**3.5-inch hot-swap drive tray**

**Who and why**
- For makers and operators of storage arrays. A technician changes a failed drive while the array runs, with one hand and no tools.

**Volume and maker**
- 200,000 a year.
- We make enclosure hardware: moulding, die casting, press work, machining, extrusion, wire forming, plating and painting, in house or nearby.

**Must fit**
- One drive to SFF-8301, 147 mm long, held by its side holes.
- Bay, measured back from its front plane:
  - Guide grooves start at 15 mm, 23 mm high on the left and 21.5 mm on the right, tops level, floors 109.5 mm apart.
  - On the left, a fixed full-height edge for pulling the drive in and out: 3 mm thick, rear face at 8.8 mm, tip 57 mm from the centreline.
  - Drive's connector end at 163 mm when home.
- Front opening 32.5 mm high, centred on the left groove. Nothing more than 3 mm proud of the front plane when shut.

**Use**
- Plugging takes 50 N at the drive, friction included. The hand gives 30 N at most.
- Drive the connector home over at least the last 3.5 mm, and back it off by at least 4.5 mm.
- Release by one deliberate finger movement, 10 N at most.
- Must not go in upside down.

**Loads**
- Shut handle: 50 N at its free end, pushed or pulled.
- Fully open handle: 30 N square to its end, without damage.

**Environment**
- Dry data hall, constant fan vibration: no rattle.
- Earth the drive's case to the bay wall.
- The drive gives off 10 W; fans draw 0.6 l/s through each bay.
- Plastics to UL 94 V-0.

**Mass**
- 90 g or less, empty.

---

**What the brief comes down to**

Plugging takes 50 N and the hand may give 30 N, so a straight push is out. The tray needs a lever that works on the bay's fixed edge. Three load cases size it:

- plugging: 50 N at the edge;
- lever shut: 50 N at its free end;
- lever open: 30 N at its end. That end is 103 mm from the pivot, so this is 3.1 N·m on a small hinge, and it proves the hardest case.

**Layout: a frame without a floor**

| Choice | Alternative | Why it loses |
|---|---|---|
| Two rails and a cross member | Steel floor, 1 mm | 102 × 147 × 1 mm weighs 118 g, over the whole budget |
| | Plastic floor, 1.5 mm | Adds 26 g and covers one face of a 10 W drive |
| Separate rails | One-piece moulded U | Countersinks and spring seats face outward on both sides, so the mould needs two rail-length slides |
| Sheet-steel lever | Plastic lever | At the same depth and 30 MPa, its prongs need 3.8 mm each; over a 25 mm hinge post that makes 32.6 mm before any pin head |
| Separate stop for the open lever | Prongs as the stop | 30 × 103 / 7.4 / 2 = 209 N each, over 900 MPa in the prong |

The drive becomes the frame's fourth side. The rails stand 102.0 mm apart, so the widest drive, 101.85 mm, still enters, and its screws draw the rails in. The cross member and the rear lips leave 148.9 mm for its 147 mm. The rails' holes put its connector end at 163.9 mm, because the lever's pivot can give way by 0.9 mm under load; from 163.2 mm the drive would stop 0.7 mm short of home.

Each rail is 3.2 mm thick, which makes 108.4 mm across. The left one is 22.5 mm high and the right one 21 mm. An inverted tray offers 22.5 mm to a 21.5 mm groove and stops. Each rail also has a second, forward pair of drive holes, and a rear leaf seat that stays empty.

**Getting 50 N out of a finger**

The lever is a 1 mm stainless channel, 28 mm high. Each flange ends in a fork that straddles the bay's edge. The rear prong touches 7.4 mm from the pivot and the hand pushes at 94 mm, so plugging costs 50 × 7.4 / 94 = 3.9 N. The prong is 2.5 mm deep and takes 25 N on a 4.7 mm arm: 118 N·mm on 1.04 mm³, or 113 MPa.

With a closed face and flanges 13.2 mm deep to the end, the lever would bring the tray to 98 g. So eight slots of 4 × 19 mm take 4.6 g out of the face, and the flanges taper from 13.2 mm beside the stop lips to 5 mm at the free end, which saves another 4.7 g. Beyond the lips the open lever is weakest at their reliefs, where the flanges are 10.9 mm deep. The flanges alone see 30 × 75 / (2 × 10.9² / 6) = 57 MPa there.

The lever opens 53 degrees. By then the front prongs have backed the tray off by about 5.5 mm from its nominal place, which takes the drive 4.6 mm from home.

The pivot eyes are oblong by 0.8 mm. An opening spring round the pivot, about 95 N·mm when shut, pushes the lever's face forward on an 8.9 mm arm. That is some 11 N, which takes up the play and holds the plugged tray home.

**Stopping the open lever**

A return lip on each flange lands on a shoulder of the hinge rail. The load centres about 8.6 mm from the pivot: 30 × 103 / (2 × 8.6) = 180 N per shoulder. Each land has about 9.5 mm² and its outer half carries, so the plastic sees some 38 MPa.

Haunches carry the shoulders out to their tips. They run into a tenon that ends 18 mm from the pivot, and the cross member's flanges hook round its end. The moment therefore goes into steel as well as through the two frame screws.

**Latching by itself, releasing by intent**

A moulded latch slides along the lever's free end. Its nose reaches 1.7 mm into a window in the right rail. A 30-degree ramp pushes it aside on closing, so the user just shuts the lever.

To open, a finger slides it 2.6 mm. Its spring gives about 3 N at rest and 7 N at full travel (1.5 N/mm, compressed 2.0 and 4.6 mm). The finger opening lies in the latch itself, so nothing needs to stand out as a grip.

A lug on the rail, 0.4 mm behind the latch, stops the shut lever. If 50 N bears on the lug's very tip, its root sees 50 × 4.5 / 6.5 = 35 MPa.

**Taking up side play and earthing the case**

The bay leaves 1.1 mm of side play. A bowed leaf on each rail rises 2.9 mm and fills it. Moulded fingers would creep under constant load and would not conduct. Pressed flat, the 0.12 mm leaf reaches 193,000 × 0.12 / (2 × 14.06) = 824 MPa, below the 965 MPa yield of hard 301 strip.

Its tail touches the drive after an estimated 1.3 mm of squeeze. With the tray hard against one wall, the other leaf is still squeezed 1.8 mm.

**Pieces and how they are made**

| Piece | Material | Process and what it asks |
|---|---|---|
| Hinge rail, latch rail | PC-ABS V0 | Injection moulding, opening across the thickness: windows along the pull, 1 degree of draft on most walls, a side core for the pivot's bore |
| Cross member | DC01 steel, 1.2 mm, zinc plated | Progressive die with tapping: one thickness, drawn collars for the threads |
| Lever | Stainless 304, 1 mm | Progressive die, tumbled: 1 mm inner radii, reliefs beside the lips |
| Latch | PC V0 | Injection moulding with three small slides |
| Leaf springs, 2 | Stainless 301, 0.12 mm | Sheared strip, multi-slide, bent across the grain |
| Opening spring | Music wire, 0.9 mm, blackened | Coiled, stress relieved |
| Latch spring | Stainless 301 wire, 0.5 mm | Coiled |
| Pivot pin | Stainless 304, 2.5 mm | Cold headed, tail rolled over after fitting |
| Frame screws, 4 | Steel, M2 × 5 countersunk, nylon patch | Bought |

A 1.2 mm sheet is too thin for an M2 thread, so 0.8 mm collars bring it to one diameter. The frame screws' heads lie 0.2 mm below the sliding faces.

**Order of assembly**

1. Snap a leaf onto the hinge rail.
2. Slide the cross member's hooks over the tenon and drive two screws.
3. Lay the opening spring in its seat on a slave pin.
4. Join latch, latch spring and lever; the latch's barbs snap behind a tab on the lever.
5. Bring the lever in fully open. Its face picks up the spring's leg, and its lips slide up the shoulders until the eyes meet the bore.
6. Push the rivet in from below, which drives out the slave pin, and roll its tail over.
7. Snap the other leaf onto the latch rail, and screw that rail on in a squaring fixture.

Shutting the lever winds the spring the rest of the way, so nobody fits it under full load.

**Check against the brief**

- **Drive fit:** met; 102.0 mm between rails, for a drive of up to 101.85 mm.
- **Grooves and keying:** met; 22.5 mm in 23, and 21 in 21.5. A short land near the front of the hinge rail makes 22.8 mm; that leaves only 0.2 mm, to be checked on first articles.
- **Connector end at 163 mm:** to be tested. It is nominally 163.9 mm, but plugging takes 50 N and the spring gives 11 N, so the eyes' float can take up to 0.9 mm of that: 163.9 − 0.9 = 163.0 mm. That leaves nothing for tolerances, so these must be added up from fork to drive holes before release, and the seating is to be measured.
- **Front opening:** height met; 29.4 mm over the rivet, in 32.5. Depth not shown: the latch's ridge is nominally 1.9 mm proud, but a drive home at 163 mm holds the tray 0.9 mm forward, and the nose has 0.1 mm of play in its catch: 1.9 + 0.9 + 0.1 = 2.9 mm. That leaves only 0.1 mm for tolerances, so the 0.7 mm ridge must come down; to be checked on first articles.
- **Hand force:** to be tested. The estimate is 18 N: 4 for the edge, 1 for the opening spring, 13 for the latch's ramp.
- **Stroke:** to be tested. Backing off is about 5.5 mm from the nominal 163.9 mm; from 163 mm it is some 5.5 − 0.9 = 4.6 mm, hardly over the 4.5 needed; if tolerances eat that, the front prongs must reach further. Driving home is estimated at 4.3 mm.
- **Release:** 7 N from the spring, plus friction; to be tested.
- **Shut lever, 50 N:** to be tested. The lug sees 35 MPa and the rail's catch 19 MPa; the latch and its guides are not worked out, and must be before release.
- **Open lever, 30 N:** to be tested. The hinge post is estimated to yield from 32 N, so there is almost no margin. First articles must prove it; if they yield, the post needs more section.
- **Rattle and earthing:** to be tested.
- **Cooling:** to be tested. Air enters through the eight slots in the lever's face and round the lever; 24 holes in the cross member feed the drive's front, and the rest passes over its bare faces.
- **UL 94 V-0:** both grades are V-0, but the rating depends on thickness; to be tested at the thinnest walls.
- **Mass:** not shown; 89 g against 90, by the pieces' nominal volumes. A few hundredths of a millimetre on the two steel sheets use up that gram, so their thickness tolerance must be settled and first articles weighed. The open-lever load needs the steel channel and the stop, so there is little more to take out.
- **Volume and maker:** moulds, progressive dies and wire forming suit 200,000 a year. Cold heading isn't among the maker's trades, so the pin needs a supplier.

One more weak spot: without a drive, a side knock of about 8 N on a rail's free end is estimated to overstrain it at the front holes. Empty trays need care in packing. Whether that is enough stays open: the buyer must say what knocks an empty tray has to take, and for more than this the rails need more section at those holes.

design.py (build123d, millimetres) builds the pieces and their assembly, and ends with product, the parts list, where each made piece names the folder of its shop programs. Its other words: bodies: what moves as one, the first standing still; joins: how the copies of a body hold; joints: a tree, each at 0 in the pose drawn; after: joints that move first; holds_by: the pair that keeps a setting, or hand, or load; flexible: thin and springy; stops: copies that meet at the end of a range; springs: their two ends; order: each copy with the way it comes from, and how far; show: about six seconds of the product at work; stands: false if it is held, hung or bolted down; mounted: what a wall, door or bench holds; set: formed after fitting; part_of: the larger machine; yearly: how many are made in a year; spec: the ratings, loads, sizes and flows of such a product; tools: tool points with their payload.

FILE: design.py
"""3.5-inch hot-swap drive tray. y runs back from the lever's face; a piece's z counts from the lever's mid-height."""
from math import cos, degrees, radians, sin, tan

from build123d import *


DRAFT, GAP = 1, 0.1

# Rails. Their inner faces and holes take a 3.5-inch drive to SFF-8301, base upward, with 6-32 flat head screws.
DRIVE_W, DRIVE_PLAY, HOLE_PITCH = 101.6, 0.2, 101.6
INNER = DRIVE_W / 2 + DRIVE_PLAY
RAIL_T, RAIL_END, RAIL_EDGE = 3.2, 166.4, 0.4
RAIL_X = INNER + RAIL_T / 2
HINGE_RAIL_H, LATCH_RAIL_H = 22.5, 21  # unlike heights key the tray in its bay
RAIL_TOP = HINGE_RAIL_H / 2
# The rear set of holes seats a drive 147 long between cross member and lips. The front set and the rear slots are spare on this
# tray: they suit a drive with an interposer behind another front.
HOLE_SETS, HOLE_Z, HOLE_D = (20.6, 33.8), 6.3, 3.9  # the drive sits back by the float of the lever's eyes
SINK_D, SINK_LAND, SINK_ANGLE = 7, 0.3, 82
DRIVE_HOLES = [(y + step, HOLE_Z) for y in HOLE_SETS for step in (0, HOLE_PITCH)]
LIP_T, LIP_REACH, LIP_R = 1.7, 2.6, 0.5
SLOT_Y, SLOT_W, PINHOLE_Y, PINHOLE_D = 154.3, 1.7, 158.8, 1.2
SEAT_YS, SEAT_L, SEAT_H = (27, 137.3), 23.4, 7
BRIDGE_L, LEDGE_L, LEDGE_T = 12.6, 18, 0.9
ANCHOR_R, BRIDGE_FRONT = 0.65, -4.2  # the bar that the leaf hooks over, and room for its tail

# Hinge rail
HINGE_SEAT_Z, HINGE_SLOT_H, SLOT_END_W, SLOT_END_H, PINHOLE_Z = -6, 16, 2.2, 1.2, 4
END_NOTCH_L, END_NOTCH_H = 1.8, 5
PEEP_YS, PEEP_W, PEEP_H = (HOLE_SETS[0], 85, HOLE_SETS[1] + HOLE_PITCH), 1.4, 2.3
HEAD_H, HEAD_END, HEAD_RUNOUT = 25, 12, 14.3
LAND_END, LAND_RUNOUT, LAND_H = 22, 24, 0.3
KNUCKLE_FRONT, KNUCKLE_BACK, KNUCKLE_W, KNUCKLE_R = 2.8, 8.4, 5.6, 2.2
RIB_Y, RIB_T, RIB_OUT = 8.1, 0.9, 3.3
BOSS_D, BOSS_FRONT, BUTTON_D, BUTTON_FRONT = 4.6, 1.8, 3, 1.5
WINDOW_Y, WINDOW_ZS, WINDOW_W, WINDOW_H = 6, (-8.2, 0.7), 4, 4
NOTCH_Z, NOTCH_H, NOTCH_BACK = 6.8, 5.6, 8.6  # seat of the opening spring
PIVOT_X, PIVOT_Y, BORE_D = -RAIL_X, 6.4, 2.6
SWING, SHOULDER_ARM, SHOULDER_T, SHOULDER_FRONT, SHOULDER_EDGE = 53, 10, 3, 2.2, 0.4  # two shoulders stop the open lever
SHOULDER_R = 3  # the lips rock over this round onto the lands, and so take up the eyes' float
TENON_L, TENON_H, TENON_FRONT = 18, 20, 4.2  # passes the shoulders' load to the cross member
HAUNCH_H, HAUNCH_LAND = 1.9, 0.5  # carry the shoulders right out to their tips, and clear the opening spring's leg
WEDGE_L, WEDGE_TIP, WEDGE_SLOPE, RUNOUT = 3.5, 5.3, 0.15, 3  # the tenon's tapered end, and the haunches' run-out into it

# Latch rail. Its outer face, with countersinks, seats and leaf like the hinge rail's
LATCH_RAIL_FRONT, LATCH_SEAT_Z = 1.3, -2.3
LATCH_SLOT_Z, LATCH_SLOT_H, SLOT_FOOT_W, SLOT_FOOT_H = 2.5, 12, 2.7, 3.5
SLITS, SLIT_H = ((156.5, -0.3), (161.3, 6.1)), 1.8  # y and z of each slit's root
TONGUE_Z = (SLITS[0][1] + SLITS[1][1]) / 2
CREASE_W, CREASE_DEPTH = 1, 0.6
CATCH_Y, CATCH_L, CATCH_H, CATCH_LEAD = 3.9, 4.4, 6.4, 0.5  # window that the latch's nose enters, and its lead-in
FUNNEL = 1.3  # the window's mouth lifts the lever's end to its height
MOUTH_H = CATCH_H + 2 * FUNNEL
LUG_X, LUG_Z, LUG_T, LUG_H, OVER_TRAVEL = 46.5, 8.3, 2.8, 5, 0.4  # stops the shut lever a little past the catch

# Frame screws, ISO 7046 M2 x 5
SCREW_D, SCREW_PITCH, SCREW_L, SCREW_HEAD_D, SCREW_RIM, RECESS = 2, 0.4, 5, 3.8, 0.3, (1.9, 0.5, 1)
SCREW_CLEAR, SCREW_SINK_D = 2.4, 4.2
SCREW_SUNK = SINK_LAND + (SCREW_SINK_D - SCREW_HEAD_D) / 2 - SCREW_RIM
SCREW_Y, HINGE_SCREW_Z = 11.2, 9
LATCH_SCREW_Z = 6.5

# Cross member
CROSS_T, CROSS_R, CROSS_H, HINGE_EAR_H = 1.2, 0.6, 19.4, 23
CROSS_BACK = 15.8
EAR_FRONTS, EAR_CHAMFER, COLLAR_H = (8.7, 6.4), 0.8, 0.8  # hinge side, latch side; the collars make each thread one diameter long
CHANNEL_X, RELIEF_H = (-47.8, 34), 14.6  # where the flanges run, and the web's height between their reliefs
HOOK_FRONT, HOOK_L, HOOK_ROOT, HOOK_R = 2.1, 3, 4.5, 0.4  # each flange hooks round the hinge rail's tenon
WAIST_X, WAIST_Y = 15, 10.5  # the flanges narrow to clear the latch
TENON_END = PIVOT_X + TENON_L
CHANNEL = [(CHANNEL_X[0], EAR_FRONTS[0], CROSS_R), (TENON_END + HOOK_R, EAR_FRONTS[0], HOOK_R),
           (TENON_END + HOOK_R, WEDGE_TIP + WEDGE_SLOPE * HOOK_R - GAP, HOOK_R), (TENON_END - HOOK_L, WEDGE_TIP - WEDGE_SLOPE * HOOK_L - GAP, CROSS_R),
           (TENON_END - HOOK_L, HOOK_FRONT, CROSS_R), (TENON_END + HOOK_ROOT, HOOK_FRONT, 5), (WAIST_X, WAIST_Y, 5), (CHANNEL_X[1], WAIST_Y, 1)]  # x, y, corner radius
VENT_D, VENT_PITCH, VENT_X, VENT_COLUMNS = 4.5, 6.4, -42, 12
VENTS = [(VENT_X + n * VENT_PITCH, way * VENT_PITCH / 2) for n in range(VENT_COLUMNS) for way in (-1, 1)]

# Lever
LEVER_T, LEVER_R, LEVER_H, LEVER_DEPTH, END_DEPTH = 1, 1, 28, 13.2, 5  # the flanges taper to the free end
LEVER_START, LEVER_END = -52.5, 49
MID, BEND = LEVER_H / 2, LEVER_R + LEVER_T
# The forks straddle the bay's cam edge, which has its maker's own sizes: 3 thick and 4.4 from the pivot
FORK_ROOT, FORK_FRONT, FORK_BACK, FORK_DEPTH = -55.3, 4.9, 9.5, 12
FRONT_TIP, FRONT_PRONG_W, BACK_TIP, CAM_START, CAM_RISE = -59.7, 2.4, -61, -57.5, 1
STOP_X, STOP_ROOT, STOP_H = (-48.5, -25.5), 11.4, 3.7  # each flange's return lip, which lands on a shoulder of the hinge rail
RELIEF, RELIEF_W = 0.5, 1.2  # notches beside the lips
FORK = [(LEVER_START, FORK_FRONT - FRONT_PRONG_W, 0.4), (FRONT_TIP, FORK_FRONT - FRONT_PRONG_W, 1.1), (FRONT_TIP, FORK_FRONT, 1.1),
        (FORK_ROOT, FORK_FRONT, 0.8), (FORK_ROOT, FORK_BACK, 0.8), (CAM_START, FORK_BACK, 3), (BACK_TIP, FORK_BACK - CAM_RISE, 1),
        (BACK_TIP, FORK_DEPTH, 2), (STOP_X[0] - RELIEF_W, FORK_DEPTH, 0.5), (STOP_X[0] - RELIEF_W, STOP_ROOT - RELIEF, 0.5)]  # x, y, corner radius
FLANGE = [(STOP_X[1] + RELIEF_W, STOP_ROOT - RELIEF, 0.5), (STOP_X[1] + RELIEF_W, LEVER_DEPTH, 1), (LEVER_END, END_DEPTH, 2)]
EYE_D, EYE_FLOAT, BOSS_NOTCH_R = 2.7, 0.8, 3.3  # the opening spring loads the oblong eyes, and so keeps the latched tray home
PIP_X, PIP_Y, PIP_D, PIP_H = -50, 3.9, 1.6, 0.4
CUTOUT_H, TAB_X, TAB_H, TAB_HOLE_D = 19, 25.2, 16.6, 3.7  # cut-out and spring tab under the latch
TAB_END = 9.5
FACE_VENT_W = 4
FACE_VENTS = [(VENT_X + n * VENT_PITCH, 0) for n in range(2, 10)]  # slots in line with the cross member's vents

# Pivot pin: a semi-tubular rivet, free in the knuckle, that ties the lever's flanges together
PIN_D, PIN_EDGE, DIMPLE_D, DIMPLE_DEPTH = 2.5, 0.15, 1.6, 0.9
PIN_HEAD_D, PIN_HEAD_H = 4.4, 0.8
FLARE_D, FLARE_H = 3.3, 0.4
FLOAT = EYE_FLOAT + (EYE_D - PIN_D) / 2  # how far the open stop shifts the lever on the pin
GRIP = MID + GAP
LEVEL = GRIP + PIN_HEAD_H  # the lever's mid-height above the floor
PIN_STEM = [(DIMPLE_D / 2, GRIP + FLARE_H - DIMPLE_DEPTH + PIN_EDGE), (0, GRIP + FLARE_H - DIMPLE_DEPTH), (0, -LEVEL), (PIN_HEAD_D / 2 - 2 * PIN_EDGE, -LEVEL),
            (PIN_HEAD_D / 2, 2 * PIN_EDGE - LEVEL), (PIN_HEAD_D / 2, -GRIP), (PIN_D / 2, -GRIP)]  # radius, z

# Latch
PLATE_START, PLATE_END, PLATE_H, PLATE_T, PLATE_R, PLATE_EDGE = 22.5, 50.7, 20.6, 1.1, 1.5, 0.6
PLATE_BACK, SLIDE_PLAY, TRAVEL = -GAP, 0.2, 2.6
RIDGE_W, RIDGE_H = 1.5, 0.7
FINGER_X, FINGER_D, FINGER_END, FINGER_R, RIM_T, RIM_BACK = 41.7, 16, 45.8, 2, 1.3, 2.5
ARROW_X, ARROW_L, ARROW_H, ARROW_DEPTH = 46.3, 2.4, 3.2, 0.3
NECK_START, GUIDE_H = 37, 24.6
CORE_X, CORE_W, CORE_Z, CORE_H, CORE_R = 47.6, 1.2, 4.4, 6.8, 0.5  # coring in the back
NOSE_TIP, NOSE_FRONT, NOSE_LAND, NOSE_H, NOSE_ROOT = 52.7, CATCH_Y + GAP, 0.4, 6, 2.4
RAMP, RAMP_RISE, RAMP_HEEL = 30, 2.1, 1.2  # the ramp's angle to the closing stroke
SHUT = -round(degrees(OVER_TRAVEL / (PLATE_END - PIVOT_X)), 2)
# The snap arms are cranked: their roots lie inside the barbs' line, so a pull on the latch draws the barbs shut
ARM_ROOT, ARM_ROOT_Z, ARM_KNEE, ARM_T, ARM_FRONT, ARM_BACK = 35.5, 5.6, 28.2, 1.3, 2.1, 6.5
BARB, BARB_L, BARB_LAND = 1, 1.7, 0.3
HOOD_END, HOOD_H = 37, 15.2  # wall before the finger that carries arms and spring
CHEEK_Z, CHEEK_BACK, PEG_Y, PEG_D, PEG_L = 3.9, 4, 5.7, 3, 7.9
SEAT_X = FINGER_X - FINGER_D / 2 - RIM_T

# Springs
LEAF_T, LEAF_W, LEAF_R, LEAF_SLOPE, LEAF_FLANK = 0.12, 6, 14, 38, 0.4  # pressed flat it reaches 830 MPa
LEAF_HOOK, LEAF_TAIL, TAIL_DIP = 2, 4, 12  # the tail keeps the leaf captive, and swings onto the drive's side to earth it
ANCHOR_AT = (LEAF_R - ANCHOR_R) * sin(radians(LEAF_SLOPE)) + LEAF_FLANK * cos(radians(LEAF_SLOPE))
COIL_WIRE, COIL_D, COIL_TURNS, COIL_FREE, COIL_FITTED = 0.5, 5, 4, 9.2, SEAT_X - TAB_X  # latch spring
WIRE, WIND_R, WIND_PITCH, WINDS, PRELOAD = 0.9, 2.3, 0.95, 4, 6  # opening spring, 95 N mm when shut
LEG_ANGLE, HEEL_L, KNEE_R, KNEE_ANGLE, SHIN_L = 13, 1.5, 1.5, 100, 6
CRANK_AT, CRANK, CRANK_ANGLE = 1.9, 1.6, 45  # the leg is cranked down, under the upper haunch
WIND_Y = NOTCH_BACK - WIND_R - WIRE / 2  # the coil lies against the back of its seat
WIND_ANGLE = 360 * WINDS + 270 - LEG_ANGLE
WIND_H = WIND_PITCH * WIND_ANGLE / 360
LEG_L = (WIND_Y - LEVER_T - (WIND_R + WIRE / 2) * cos(radians(LEG_ANGLE))) / sin(radians(LEG_ANGLE))
HEEL = Vector(WIND_R, -HEEL_L, -WIND_H / 2)
KNEE = HEEL + Vector(KNEE_R, 0) - Vector(KNEE_R, 0).rotate(Axis.Z, KNEE_ANGLE)
SHIN_TIP = KNEE + Vector(0, -SHIN_L).rotate(Axis.Z, KNEE_ANGLE)
CRANK_TOP, CRANK_FOOT, LEG_TIP = [Vector(run, -WIND_R, WIND_H / 2 - drop).rotate(Axis.Z, -LEG_ANGLE)
                                  for run, drop in ((CRANK_AT, 0), (CRANK_AT + CRANK / tan(radians(CRANK_ANGLE)), CRANK), (LEG_L, CRANK))]

FROM_MIN = (Align.MIN, Align.CENTER)


def span(u0, u1, height, v=0):
    """A rectangle from u0 to u1, centred on v."""
    with Locations((u0, v)):
        Rectangle(u1 - u0, height, align=FROM_MIN)


def sheet_section(points, thickness, radius):
    """The section of a bent sheet, from the corners of its middle line."""
    with BuildSketch() as section:
        with BuildLine():
            FilletPolyline(*points, radius=radius + thickness / 2)
        trace(line_width=thickness)
    return section.sketch


def rounded_outline(corners, first, last):
    """A polygon from first to last through corners, each x, y and its radius."""
    with BuildSketch() as outline:
        Polygon(first, *[corner[:2] for corner in corners], last, align=None)
        for x, y, radius in corners:
            fillet(outline.vertices().sort_by_distance((x, y, 0))[0], radius)
    return outline.sketch


def rail_bar(out, outline, seat_z, screw_z):
    """What both rails share, about their parting plane x = 0; out is the sign of the outer side."""
    top, bottom = RAIL_TOP, outline[0][1]
    with BuildPart() as bar:
        with BuildSketch(Plane.YZ):
            Polygon(*outline, align=None)
        extrude(amount=RAIL_T / 2, both=True, taper=DRAFT)
        fillet(bar.faces().sort_by(Axis((0, 0, 0), (out, 0, 0)))[-1].edges(), RAIL_EDGE)
        with BuildSketch(Plane.YZ):  # lip behind the drive
            span(RAIL_END - LIP_T, RAIL_END, top - bottom, (top + bottom) / 2)
        extrude(amount=-out * (RAIL_T / 2 + LIP_REACH), taper=DRAFT)
        fillet(bar.edges().sort_by_distance((-out * RAIL_T / 2, RAIL_END - LIP_T, 0))[0], LIP_R)
        with Locations(*[(0, y, seat_z) for y in SEAT_YS]):  # seats: a pocket, whose floor is a bridge between two windows
            Box(RAIL_T, SEAT_L, SEAT_H, mode=Mode.SUBTRACT)
        with BuildSketch(Plane.XY.offset(seat_z)):
            with Locations((-out * RAIL_T / 4, SEAT_YS[1])):
                Rectangle(RAIL_T / 2, BRIDGE_L)
            with Locations((-out * LEDGE_T / 2, SEAT_YS[1])):
                Rectangle(LEDGE_T, LEDGE_L)
            with Locations((-out * RAIL_T / 4, SEAT_YS[0] + BRIDGE_FRONT)):
                Rectangle(RAIL_T / 2, BRIDGE_L / 2 - BRIDGE_FRONT, align=(Align.CENTER, Align.MIN))
            with Locations((out * ANCHOR_R, SEAT_YS[0])):  # the leaf's anchor
                SlotCenterToCenter(2 * ANCHOR_AT, 2 * ANCHOR_R, rotation=90)
        extrude(amount=SEAT_H / 2, both=True)
        for y, z in DRIVE_HOLES:
            with Locations(Plane((out * (RAIL_T / 2 - SINK_LAND), y, z), z_dir=(out, 0, 0))):
                CounterSinkHole(HOLE_D / 2, SINK_D / 2, RAIL_T, SINK_ANGLE)
        for z in (-screw_z, screw_z):
            with Locations(Plane((out * (RAIL_T / 2 - SINK_LAND), SCREW_Y, z), z_dir=(out, 0, 0))):
                CounterSinkHole(SCREW_CLEAR / 2, SCREW_SINK_D / 2, RAIL_T, 90)
    return bar.part


def stop_block():
    """Inside the knuckle: a shoulder for each lip of the open, floated lever, and the tenon between them."""
    lip, overhang = STOP_ROOT + LEVER_R - PIVOT_Y + FLOAT, TENON_FRONT - SHOULDER_FRONT
    with BuildPart() as block:
        with BuildSketch(Plane.YZ):
            for way in (-1, 1):
                span(SHOULDER_FRONT, KNUCKLE_BACK, SHOULDER_T, way * (HEAD_H - SHOULDER_T) / 2)
        extrude(amount=TENON_L, taper=DRAFT)
        with Locations(Location((0, PIVOT_Y), -SWING) * Location((SHOULDER_ARM, lip))):
            Box(TENON_L, TENON_L, LEVER_H, align=(Align.MAX, Align.MAX, Align.CENTER), mode=Mode.INTERSECT)
        land = Plane.XZ.rotated((0, 0, -SWING))
        fillet(block.faces().filter_by(land).edges().group_by(Axis.Y)[-1], SHOULDER_R)
        lands = block.faces().filter_by(land).edges().sort_by(Axis.Z)
        chamfer([lands[0], lands[-1]], SHOULDER_EDGE)
        with BuildSketch(Plane.YZ):
            span(TENON_FRONT, KNUCKLE_BACK, TENON_H)
        extrude(amount=TENON_L, taper=DRAFT)
        with BuildSketch(Plane.YZ):  # haunches under the shoulders
            with Locations((TENON_FRONT, TENON_H / 2)):
                Polygon((overhang, 0), (-overhang, 0), (-overhang, -HAUNCH_LAND), (0, -HAUNCH_H), (overhang, -HAUNCH_H), align=None)
            mirror(about=Plane.XZ)
        extrude(amount=TENON_L - WEDGE_L, taper=DRAFT)
        with BuildSketch():  # wedge and run-out
            with Locations((TENON_L - WEDGE_L, WEDGE_TIP - WEDGE_L * WEDGE_SLOPE)):
                Polygon((WEDGE_L, WEDGE_L * WEDGE_SLOPE), (0, 0), (-RUNOUT, -RUNOUT), (WEDGE_L, -RUNOUT), align=None)
        extrude(amount=MID, both=True, mode=Mode.SUBTRACT)
    return block.part


def spring_seat():
    """The room for the opening spring's coil, across the knuckle."""
    with BuildPart() as seat:
        with BuildSketch(Plane.YZ.offset(KNUCKLE_W / 2)):
            span(0, NOTCH_BACK, NOTCH_H, NOTCH_Z)
        extrude(amount=-KNUCKLE_W / 2 - RIB_OUT, taper=-DRAFT / 2)
    return seat.part


def make_hinge_rail():
    outline = [(RAIL_END, -RAIL_TOP), (RAIL_END, RAIL_TOP), (LAND_RUNOUT, RAIL_TOP), (LAND_END, RAIL_TOP + LAND_H),
               (HEAD_RUNOUT, RAIL_TOP + LAND_H), (HEAD_END, HEAD_H / 2), (PIVOT_Y, HEAD_H / 2),
               (PIVOT_Y, -HEAD_H / 2), (HEAD_END, -HEAD_H / 2), (HEAD_RUNOUT, -RAIL_TOP)]  # the bar runs on into the knuckle
    with BuildPart() as rail:
        with BuildSketch(Plane.YZ):  # knuckle
            span(KNUCKLE_FRONT, KNUCKLE_BACK, HEAD_H)
        extrude(amount=KNUCKLE_W / 2, both=True, taper=DRAFT)
        fillet(rail.edges().filter_by(Axis.Z).group_by(Axis.Y)[1], KNUCKLE_R)
        add(rail_bar(-1, outline, HINGE_SEAT_Z, HINGE_SCREW_Z))
        with BuildSketch(Plane.YZ):  # rib behind the knuckle
            span(RIB_Y, RIB_Y + RIB_T, HEAD_H)
            with Locations((RIB_Y, NOTCH_Z)):
                Rectangle(2 * RIB_OUT, NOTCH_H + 4 * GAP, mode=Mode.SUBTRACT)
        extrude(amount=-RIB_OUT, taper=DRAFT)
        for d, front in ((BOSS_D, BOSS_FRONT), (BUTTON_D, BUTTON_FRONT)):
            with BuildSketch(Plane.XZ.offset(-front)):
                Circle(d / 2)
            extrude(amount=front - KNUCKLE_FRONT - KNUCKLE_R)
        with BuildSketch(Plane.YZ):  # windows that core the knuckle
            with Locations(*[(WINDOW_Y, z) for z in WINDOW_ZS]):
                Rectangle(WINDOW_W, WINDOW_H)
        extrude(amount=-RIB_OUT, taper=-DRAFT, mode=Mode.SUBTRACT)
        add(stop_block())
        add(spring_seat(), mode=Mode.SUBTRACT)
        with BuildSketch(Plane.YZ):  # slots and small windows
            span(RAIL_END - END_NOTCH_L, RAIL_END + 1, END_NOTCH_H)
            with Locations((SLOT_Y, 0)):
                Rectangle(SLOT_W, HINGE_SLOT_H)
                with GridLocations(0, HINGE_SLOT_H - SLOT_END_H, 1, 2):
                    Rectangle(SLOT_END_W, SLOT_END_H)
            with Locations(*[(y, 0) for y in PEEP_YS]):
                Rectangle(PEEP_W, PEEP_H)
            with Locations((PINHOLE_Y, -PINHOLE_Z), (PINHOLE_Y, PINHOLE_Z)):
                Circle(PINHOLE_D / 2)
        extrude(amount=RAIL_T + LIP_REACH, both=True, taper=-DRAFT, mode=Mode.SUBTRACT)
        with Locations((0, PIVOT_Y)):
            Hole(BORE_D / 2)
    return rail.part

def make_latch_rail():
    bottom = RAIL_TOP - LATCH_RAIL_H
    outline = [(RAIL_END, bottom), (RAIL_END, RAIL_TOP), (LATCH_RAIL_FRONT, RAIL_TOP), (LATCH_RAIL_FRONT, bottom)]
    with BuildPart() as rail:
        add(rail_bar(1, outline, LATCH_SEAT_Z, LATCH_SCREW_Z))
        with BuildSketch():  # lead-in for the nose
            with Locations((-RAIL_T / 2, LATCH_RAIL_FRONT)):
                Polygon((0, 0), (CATCH_LEAD, 0), (0, CATCH_LEAD / tan(radians(RAMP))), align=None)
        extrude(amount=MOUTH_H / 2, both=True, mode=Mode.SUBTRACT)
        with BuildSketch(Plane.YZ.offset(-RAIL_T / 2)):  # lug behind the latch
            span(RIM_BACK + OVER_TRAVEL, RIM_BACK + OVER_TRAVEL + LUG_T, LUG_H, LUG_Z)
        extrude(amount=LUG_X - INNER, taper=DRAFT)
        with BuildSketch(Plane.YZ):  # catch window, slits, slot and pinhole
            span(CATCH_Y, CATCH_Y + CATCH_L, CATCH_H)
            for y, z in SLITS:
                span(y, RAIL_END + 1, SLIT_H, z)
            with Locations((SLOT_Y, LATCH_SLOT_Z)):
                Rectangle(SLOT_W, LATCH_SLOT_H)
                with Locations(((SLOT_W - SLOT_FOOT_W) / 2, (SLOT_FOOT_H - LATCH_SLOT_H) / 2)):
                    Rectangle(SLOT_FOOT_W, SLOT_FOOT_H)
            with Locations((PINHOLE_Y, TONGUE_Z)):
                Circle(PINHOLE_D / 2)
        extrude(amount=RAIL_T + LIP_REACH, both=True, taper=-DRAFT, mode=Mode.SUBTRACT)
        for way in (-1, 1):  # funnel of the catch window
            chamfer(rail.edges().sort_by_distance((-RAIL_T / 2, CATCH_Y + CATCH_L / 2, way * CATCH_H / 2))[0], FUNNEL)
        with BuildSketch(Plane.YZ.offset(-RAIL_T / 2)):  # crease at the tongue's root
            span(SLITS[1][0], SLITS[1][0] + CREASE_W, SLITS[1][1] - SLITS[0][1], TONGUE_Z)
        extrude(amount=CREASE_DEPTH, mode=Mode.SUBTRACT)
    return rail.part


def make_cross_member():
    x, y, z = INNER - CROSS_T / 2, CROSS_BACK - CROSS_T / 2, (CROSS_H - CROSS_T) / 2
    start, end = CHANNEL_X
    with BuildPart() as channel:
        with BuildSketch(Plane.YZ.offset(start)):
            add(sheet_section([(HOOK_FRONT, -z), (y, -z), (y, z), (HOOK_FRONT, z)], CROSS_T, CROSS_R))
        extrude(amount=end - start)
        extrude(rounded_outline(CHANNEL, (start, CROSS_BACK), (end, CROSS_BACK)), CROSS_H, both=True, mode=Mode.INTERSECT)
    with BuildPart() as cross:
        extrude(sheet_section([(-x, EAR_FRONTS[0]), (-x, y), (x, y), (x, EAR_FRONTS[1])], CROSS_T, CROSS_R), HINGE_EAR_H / 2, both=True)
        with BuildSketch(Plane.XZ):  # the web's outline
            span(-INNER, start - CROSS_T, HINGE_EAR_H)
            span(start - CROSS_T, end + CROSS_T, RELIEF_H)
            span(end + CROSS_T, INNER, CROSS_H)
        extrude(amount=-CROSS_BACK, mode=Mode.INTERSECT)
        chamfer([e for e in cross.edges().filter_by(Axis.X) if e.center().Y < SCREW_Y], EAR_CHAMFER)
        add(channel.part)
        with BuildSketch(Plane.YZ.offset(INNER)):  # notch that clears the latch's nose
            RectangleRounded(2 * EAR_FRONTS[0], MOUTH_H, CROSS_R)
        extrude(amount=-CROSS_T, mode=Mode.SUBTRACT)
        with BuildSketch(Plane.XZ.offset(-CROSS_BACK)):
            with Locations(*VENTS):
                Circle(VENT_D / 2)
        extrude(amount=CROSS_T, mode=Mode.SUBTRACT)
        for side, z in ((-1, HINGE_SCREW_Z), (1, LATCH_SCREW_Z)):  # collars, tapped M2
            for d, mode in ((SCREW_D + CROSS_T, Mode.ADD), (SCREW_D, Mode.SUBTRACT)):
                with BuildSketch(Plane.YZ.offset(side * INNER)):
                    with Locations((SCREW_Y, -z), (SCREW_Y, z)):
                        Circle(d / 2)
                extrude(amount=-side * (CROSS_T + COLLAR_H), mode=mode)
    return cross.part


def make_lever():
    y, z = LEVER_T / 2, MID - LEVER_T / 2
    with BuildPart() as lever:
        with BuildSketch(Plane.XY.offset(MID - LEVER_T)):
            add(rounded_outline(FORK + FLANGE, (LEVER_START, BEND), (LEVER_END, BEND)))
            with Locations((PIVOT_X, PIVOT_Y - EYE_FLOAT / 2)):
                SlotCenterToCenter(EYE_FLOAT, EYE_D, rotation=90, mode=Mode.SUBTRACT)
        extrude(amount=LEVER_T)
        for top, mode in ((MID - LEVER_T, Mode.ADD), (MID, Mode.SUBTRACT)):  # pip that rides on the knuckle's end
            with Locations((PIP_X, PIP_Y, top - PIP_H / 2)):
                Cylinder(PIP_D / 2, PIP_H, mode=mode)
        with BuildSketch(Plane.YZ.offset(STOP_X[0])):  # return lip
            add(sheet_section([(STOP_ROOT - RELIEF, z), (STOP_ROOT + BEND - y, z), (STOP_ROOT + BEND - y, MID - STOP_H)], LEVER_T, LEVER_R))
        extrude(amount=STOP_X[1] - STOP_X[0])
        mirror(about=Plane.XY)
        with BuildSketch(Plane.YZ.offset(LEVER_START)):
            add(sheet_section([(BEND + RELIEF, -z), (y, -z), (y, z), (BEND + RELIEF, z)], LEVER_T, LEVER_R))
        extrude(amount=LEVER_END - LEVER_START)
        with BuildSketch(Plane.XZ):
            span(TAB_X - BEND - RELIEF, LEVER_END, CUTOUT_H)
            with Locations((LEVER_START, 0)):
                Circle(BOSS_NOTCH_R)
            with Locations(*FACE_VENTS):
                SlotCenterToCenter(CUTOUT_H - FACE_VENT_W, FACE_VENT_W, rotation=90)
        extrude(amount=-LEVER_T, mode=Mode.SUBTRACT)
        tab = [(TAB_X - BEND - RELIEF, y), (TAB_X - y, y), (TAB_X - y, TAB_END)]
        extrude(sheet_section(tab, LEVER_T, LEVER_R), TAB_H / 2, both=True)
        with Locations(Plane((TAB_X, PEG_Y, 0), z_dir=(1, 0, 0))):
            Hole(TAB_HOLE_D / 2, LEVER_T)
    return lever.part


def make_latch():
    back = Plane.XZ.offset(-PLATE_BACK)  # the parting plane; it faces the user
    neck_h, arm_z, catch = CUTOUT_H - 2 * SLIDE_PLAY, TAB_H / 2 + SLIDE_PLAY, TAB_X - LEVER_T
    ramp_x, nose_back = NOSE_TIP - RAMP_RISE, NOSE_FRONT + NOSE_LAND + RAMP_RISE / tan(radians(RAMP))
    with BuildPart() as latch:
        with BuildSketch(back) as plate:
            span(PLATE_START, PLATE_END, PLATE_H)
            fillet(plate.vertices(), PLATE_R)
        extrude(amount=PLATE_T, taper=DRAFT)
        fillet(latch.faces().sort_by(Axis.Y)[0].edges(), PLATE_EDGE)
        with BuildSketch(back):  # ridge across the end
            with Locations((PLATE_END - RIDGE_W / 2, 0)):
                RectangleRounded(RIDGE_W, PLATE_H - PLATE_R, PLATE_EDGE)
        extrude(amount=PLATE_T + RIDGE_H, taper=DRAFT)
        with BuildSketch(back.offset(PLATE_T)):  # arrow: the way to slide
            Polygon((ARROW_X, 0), (ARROW_X + ARROW_L, -ARROW_H / 2), (ARROW_X + ARROW_L, ARROW_H / 2), align=None)
        extrude(amount=-ARROW_DEPTH, mode=Mode.SUBTRACT)
        with BuildSketch(back) as neck:  # neck that runs in the lever's cut-out
            span(SEAT_X, PLATE_END, neck_h)
            fillet(neck.vertices().group_by(Axis.X)[0], FINGER_D / 2)
            span(NECK_START, PLATE_END, neck_h)
        extrude(amount=PLATE_BACK - RIM_BACK)
        with BuildSketch(Plane.XZ.offset(-LEVER_T - SLIDE_PLAY)):  # guides behind the lever's face
            span(NECK_START, PLATE_END, GUIDE_H)
        extrude(amount=LEVER_T + SLIDE_PLAY - RIM_BACK)
        with BuildSketch(Plane.XZ.offset(-ARM_FRONT)):  # arms whose barbs snap behind the lever's tab
            Polygon((ARM_ROOT, ARM_ROOT_Z), (ARM_ROOT, ARM_ROOT_Z + ARM_T), (ARM_KNEE, arm_z + ARM_T), (catch - BARB_L, arm_z + ARM_T),
                    (catch - BARB_L, arm_z), (catch - BARB_LAND, arm_z - BARB), (catch, arm_z - BARB), (catch, arm_z), (ARM_KNEE, arm_z), align=None)
            mirror(about=Plane.XZ)
        extrude(amount=ARM_FRONT - ARM_BACK, taper=DRAFT / 2)
        with BuildSketch(back):  # cheeks that stop the slide on the tab
            for z in (-CHEEK_Z, CHEEK_Z):
                span(TAB_X + TRAVEL, SEAT_X + RIM_T, RIM_T, z)
        extrude(amount=PLATE_BACK - CHEEK_BACK, taper=DRAFT / 2)
        with BuildSketch(back):  # hood, whose flat is the spring's seat
            half = [(SEAT_X, CHEEK_Z - RIM_T / 2), (ARM_ROOT, HOOD_H / 2), (HOOD_END, HOOD_H / 2)]
            Polygon(*[(x, -z) for x, z in half], *half[::-1], align=None)
        extrude(amount=PLATE_BACK - PEG_Y - COIL_D / 2, taper=DRAFT / 2)
        with BuildSketch(Plane.YZ.offset(SEAT_X + RIM_T / 2)):  # spring peg
            with Locations((PEG_Y, 0)):
                Circle(PEG_D / 2)
        extrude(amount=-PEG_L - RIM_T / 2, taper=DRAFT)
        with BuildSketch():  # nose: a square catch face in front, a ramp behind
            Polygon((PLATE_END - NOSE_ROOT, RIM_BACK), (PLATE_END, RIM_BACK), (PLATE_END, NOSE_FRONT), (NOSE_TIP, NOSE_FRONT),
                    (NOSE_TIP, NOSE_FRONT + NOSE_LAND), (ramp_x, nose_back), (ramp_x - RAMP_HEEL, nose_back), align=None)
        extrude(amount=NOSE_H / 2, both=True)
        draft(latch.faces(Select.LAST).filter_by(Axis.Z), Plane((0, RIM_BACK, 0), z_dir=(0, 1, 0)), DRAFT / 2)
        with BuildSketch(back):
            with Locations((CORE_X, -CORE_Z), (CORE_X, CORE_Z)):
                RectangleRounded(CORE_W, CORE_H, CORE_R)
        extrude(amount=PLATE_BACK - RIM_BACK, taper=-DRAFT, mode=Mode.SUBTRACT)
        with BuildSketch(back) as opening:  # D-shaped finger opening
            span(FINGER_X - FINGER_D / 2, FINGER_END, FINGER_D)
            fillet(opening.vertices().group_by(Axis.X)[-1], FINGER_R)
            fillet(opening.vertices().group_by(Axis.X)[0], FINGER_D / 2 - GAP)
        extrude(amount=LEVER_DEPTH, both=True, taper=-DRAFT, mode=Mode.SUBTRACT)
    return latch.part


def make_leaf_spring():
    """Bowed toward +x about the middle of its anchor; a hook curls round the anchor's rear end, and a tail round its front."""
    r = ANCHOR_R + LEAF_T / 2
    shoulder = Vector(0, ANCHOR_AT) + Vector(r, 0).rotate(Axis.Z, LEAF_SLOPE)
    crown = shoulder + Vector(0, -LEAF_FLANK).rotate(Axis.Z, LEAF_SLOPE)
    heel = Vector(0, -ANCHOR_AT) + Vector(-r, 0).rotate(Axis.Z, TAIL_DIP)
    with BuildPart() as leaf:
        with BuildSketch():
            with BuildLine():
                Line(shoulder, crown)
                mirror(about=Plane.XZ)
                RadiusArc(crown, (crown.X, -crown.Y), LEAF_R + LEAF_T / 2)
                RadiusArc((-r, ANCHOR_AT), shoulder, r)
                Line((-r, ANCHOR_AT - LEAF_HOOK), (-r, ANCHOR_AT))
                RadiusArc((shoulder.X, -shoulder.Y), heel, r)
                PolarLine(heel, LEAF_TAIL, 90 + TAIL_DIP)
            trace(line_width=LEAF_T)
        extrude(amount=LEAF_W / 2, both=True)
    return leaf.part


def make_opening_spring():
    """A torsion spring about z: its shin bears on the hinge rail's tenon, its leg on the lever's face."""
    with BuildPart() as spring:
        with BuildLine() as wire:
            Line(SHIN_TIP, KNEE)
            TangentArc(KNEE, HEEL, tangent=KNEE - SHIN_TIP)
            coil = Helix(WIND_PITCH, WIND_H, WIND_R, center=(0, 0, -WIND_H / 2))
            Line(HEEL, coil @ 0)
            FilletPolyline(coil @ 1, CRANK_TOP, CRANK_FOOT, LEG_TIP, radius=KNEE_R)
        with BuildSketch(Plane(SHIN_TIP, z_dir=KNEE - SHIN_TIP)):
            Circle(WIRE / 2)
        sweep(path=wire.line)
    return spring.part


def make_latch_spring():
    with BuildPart() as spring:
        with BuildSketch():
            Circle(COIL_D / 2)
            Circle(COIL_D / 2 - COIL_WIRE, mode=Mode.SUBTRACT)
        extrude(amount=COIL_FITTED)
    return spring.part


def make_pivot_pin():
    """As set: its hollow end is rolled over the upper flange."""
    top = GRIP + FLARE_H
    with BuildPart() as pin:
        with BuildSketch(Plane.XZ):
            Polygon(*PIN_STEM, (PIN_D / 2, GRIP), (FLARE_D / 2, GRIP), (FLARE_D / 2, top - PIN_EDGE), (FLARE_D / 2 - PIN_EDGE, top),
                    (DIMPLE_D / 2 + PIN_EDGE, top), (DIMPLE_D / 2, top - PIN_EDGE), align=None)
        revolve(axis=Axis.Z)
    return pin.part


def make_frame_screw():
    """Countersunk; the origin is the middle of the head's top."""
    r, head = SCREW_D / 2, SCREW_HEAD_D / 2
    with BuildPart() as screw:
        with BuildSketch(Plane.XZ):
            Polygon((0, 0), (0, -SCREW_L), (r, -SCREW_L), (r, r - head - SCREW_RIM), (head, -SCREW_RIM), (head, 0), align=None)
        revolve(axis=Axis.Z)
        with BuildSketch():  # cross recess
            Rectangle(*RECESS[:2])
            Rectangle(*RECESS[:2], rotation=90)
        extrude(amount=-RECESS[2], mode=Mode.SUBTRACT)
    return screw.part


if __name__ == "__main__":
    leaf_spring, frame_screw = make_leaf_spring(), make_frame_screw()
    screw_x = INNER + RAIL_T - SCREW_SUNK
    screws = [Location((side * screw_x, SCREW_Y, LEVEL + way * z), (0, side * 90, 0))
              for side, z in ((-1, HINGE_SCREW_Z), (1, LATCH_SCREW_Z)) for way in (-1, 1)]
    assembly = Compound(children=[
        Location((-RAIL_X, 0, LEVEL)) * make_hinge_rail(),  # Hinge rail-1
        Location((RAIL_X, 0, LEVEL)) * make_latch_rail(),  # Latch rail-1
        Location((0, 0, LEVEL)) * make_cross_member(),  # Cross member-1
        *[place * frame_screw for place in screws],  # Frame screw
        Location((-RAIL_X - ANCHOR_R, SEAT_YS[0], LEVEL + HINGE_SEAT_Z), (0, 180, 0)) * leaf_spring,  # Leaf spring-1
        Location((RAIL_X + ANCHOR_R, SEAT_YS[0], LEVEL + LATCH_SEAT_Z)) * leaf_spring,  # Leaf spring-2
        Location((PIVOT_X, PIVOT_Y, LEVEL)) * make_pivot_pin(),  # Pivot pin-1
        Location((PIVOT_X, WIND_Y, LEVEL + NOTCH_Z)) * make_opening_spring(),  # Opening spring-1
        Location((0, 0, LEVEL)) * make_lever(),  # Lever-1
        Location((0, 0, LEVEL)) * make_latch(),  # Latch-1
        Location((TAB_X, PEG_Y, LEVEL), (0, 90, 0)) * make_latch_spring(),  # Latch spring-1
    ])

MATING_FORCE = 50  # N on the forks: the drive's connector and the leaves' friction
HAND_FORCE = 50  # N on the shut lever's end, against its stop or its catch
FINGER_FORCE = 30  # N square to the open lever's end, against its stop: as much as a straight pull of 55 N
COIL_CENTRE = Vector(PIVOT_X, WIND_Y, LEVEL + NOTCH_Z)
# A leaf's tail is put through the front window, and the leaf is swung in and pressed flat until its hook snaps over the anchor.
HOOK_ON = [{"put": [f"Leaf spring-{n}"], "turn": {"at": [side * (RAIL_X + ANCHOR_R), SEAT_YS[0] - ANCHOR_AT, LEVEL], "axis": [0, 0, -side], "angle": 80},
            "path": [[0, -1, 0], [side * 12, 0, 0]]} for n, side in ((1, -1), (2, 1))]
# From shut to open the lever swings about the pin and floats in its oblong eyes: together, one turn about this point.
SWING_CENTRE = [PIVOT_X + FLOAT / 2 / tan(radians(SWING / 2)), PIVOT_Y - FLOAT / 2, LEVEL]
# A slave pin, as long as the knuckle is high, holds the unwound opening spring. The handle comes in fully open: its face picks up the spring's leg,
# and its lips slide up the lands until the eyes meet the bore. The rivet pushes the slave pin out, and shutting the lever then winds the spring.
SLIDE_ON = PIVOT_X + SHOULDER_ARM - STOP_X[0] + 4 * GAP
FIT_OPEN = {"put": ["@handle"], "turn": {"at": SWING_CENTRE, "axis": [0, 0, -1], "angle": SWING},
            "path": [list(Vector(move).rotate(Axis.Z, -SWING)) for move in ((SLIDE_ON, 0), (0, -25))]}
product = {
    "name": "3.5-inch hot-swap drive tray",
    "yearly": 200000,
    "pieces": {
        "Hinge rail": {"folder": "hinge_rail", "material": "PC-ABS V0", "finish": "black plastic"},
        "Latch rail": {"folder": "latch_rail", "material": "PC-ABS V0", "finish": "black plastic"},
        "Cross member": {"folder": "cross_member", "material": "steel DC01", "finish": "zinc steel"},
        "Lever": {"folder": "lever", "material": "stainless steel 304", "finish": "stainless steel"},
        "Latch": {"folder": "latch", "material": "PC V0", "finish": "black plastic"},
        "Leaf spring": {"folder": "leaf_spring", "material": "stainless spring steel 301", "finish": "stainless steel", "flexible": True},
        # The opening spring is music wire; all springs are stress relieved after forming
        "Opening spring": {"folder": "opening_spring", "material": "spring steel", "finish": "blackened steel", "flexible": True},
        "Latch spring": {"folder": "latch_spring", "material": "stainless spring steel 301", "finish": "stainless steel"},
        "Pivot pin": {"folder": "pivot_pin", "material": "stainless steel 304", "finish": "stainless steel", "set": True},
        "Frame screw": {"bought": f"ISO7046 countersunk screw M{SCREW_D}x{SCREW_L} with nylon locking patch", "material": "steel", "finish": "zinc steel",
                        "threads": [{"male": True, "d": SCREW_D, "pitch": SCREW_PITCH, "from": [0, 0, (SCREW_D - SCREW_HEAD_D) / 2 - SCREW_RIM], "to": [0, 0, -SCREW_L]}]},
    },

    "bodies": {"frame": ["Hinge rail-1", "Latch rail-1", "Cross member-1"], "lever": ["Lever-1", "Latch spring-1"], "latch": ["Latch-1"]},
    "joins": [["Leaf spring-1", "Hinge rail-1", "snap"], ["Leaf spring-2", "Latch rail-1", "snap"],
              ["Latch-1", "Lever-1", "snap"]],  # the barbs only keep the latch captive: it slides on the cut-out's edges

    "joints": [
        # The float, which comes in the last 11 degrees, is spread over the swing, and only opening needs the latch slid by hand
        {"name": "lever", "type": "hinge", "on": "frame", "moves": "lever", "at": SWING_CENTRE, "axis": [0, 0, -1],
         "range": [SHUT, SWING], "after": {"latch": TRAVEL}, "holds_by": ["Latch-1", "Latch rail-1"]},
        {"name": "latch", "type": "slide", "on": "lever", "moves": "latch", "at": [FINGER_X, 0, LEVEL], "axis": [-1, 0, 0], "range": [0, TRAVEL]},
    ],
    "stops": [{"joint": "lever", "at": SHUT, "between": ["Latch-1", "Latch rail-1"]},
              {"joint": "lever", "at": SWING, "between": ["Lever-1", "Hinge rail-1"]},
              {"joint": "latch", "at": 0, "between": ["Latch-1", "Lever-1"]},
              {"joint": "latch", "at": TRAVEL, "between": ["Latch-1", "Lever-1"]}],
    "springs": [{"copy": "Latch spring-1", "from": ["lever", [TAB_X, PEG_Y, LEVEL]], "to": ["latch", [SEAT_X, PEG_Y, LEVEL]]},
                {"copy": "Opening spring-1", "from": ["frame", list(COIL_CENTRE + SHIN_TIP)], "to": ["lever", list(COIL_CENTRE + LEG_TIP)]}],
    "order": [
        {"put": ["Hinge rail-1"]},
        HOOK_ON[0],
        {"put": ["Cross member-1"], "from": [1, 0, 0], "travel": 20},
        {"put": ["Frame screw-1", "Frame screw-2"], "from": [-1, 0, 0], "travel": 10},
        {"put": ["Opening spring-1"], "from": [0, -1, 0], "travel": 20},
        {"group": "handle", "steps": [{"put": ["Latch-1"]},
                                      {"put": ["Latch spring-1"], "from": [-1, 0, 0], "travel": 12},
                                      {"put": ["Lever-1"], "from": [-1, 0, 0], "travel": 35}]},
        FIT_OPEN,
        {"put": ["Pivot pin-1"], "from": [0, 0, -1], "travel": 32},
        {"group": "side", "steps": [{"put": ["Latch rail-1"]}, HOOK_ON[1]]},
        {"put": ["@side"], "from": [1, 0, 0], "travel": 12},
        {"put": ["Frame screw-3", "Frame screw-4"], "from": [1, 0, 0], "travel": 10},
    ],
    # On closing it is the nose's ramp that slides the latch back
    "show": [{"move": {"latch": TRAVEL}, "seconds": 0.7}, {"move": {"lever": 12}, "seconds": 0.4}, {"move": {"latch": 0}, "seconds": 0.3},
             {"move": {"lever": SWING}, "seconds": 1.5}, {"move": {"lever": 12}, "seconds": 1.5}, {"move": {"latch": TRAVEL}, "seconds": 0.4},
             {"move": {"lever": 0}, "seconds": 0.7}, {"move": {"latch": 0}, "seconds": 0.5}],
    "stands": False, "mounted": ["Hinge rail-1", "Latch rail-1"], "part_of": "storage array",  # the rails slide in the bay's grooves
    "spec": {"mates": [["Hinge rail-1", "drive 3.5 bay"]],
             "swap": {"pull": [0, -1, 0], "grip": "Lever-1", "release": "latch", "tools": False},
             "loads": [{"on": "Lever-1", "newtons": MATING_FORCE / 2, "way": [0, 1, 0], "at": [FRONT_TIP, FORK_BACK - CAM_RISE / 2, LEVEL + z]}
                       for z in (LEVER_T / 2 - MID, MID - LEVER_T / 2)]
             + [{"joint": "lever", "newtons": FINGER_FORCE}]
             + [{"on": "Latch-1", "newtons": HAND_FORCE, "way": [0, way, 0], "at": [ARROW_X, PLATE_BACK - PLATE_T, LEVEL]} for way in (1, -1)],
             "grams": 89},
}
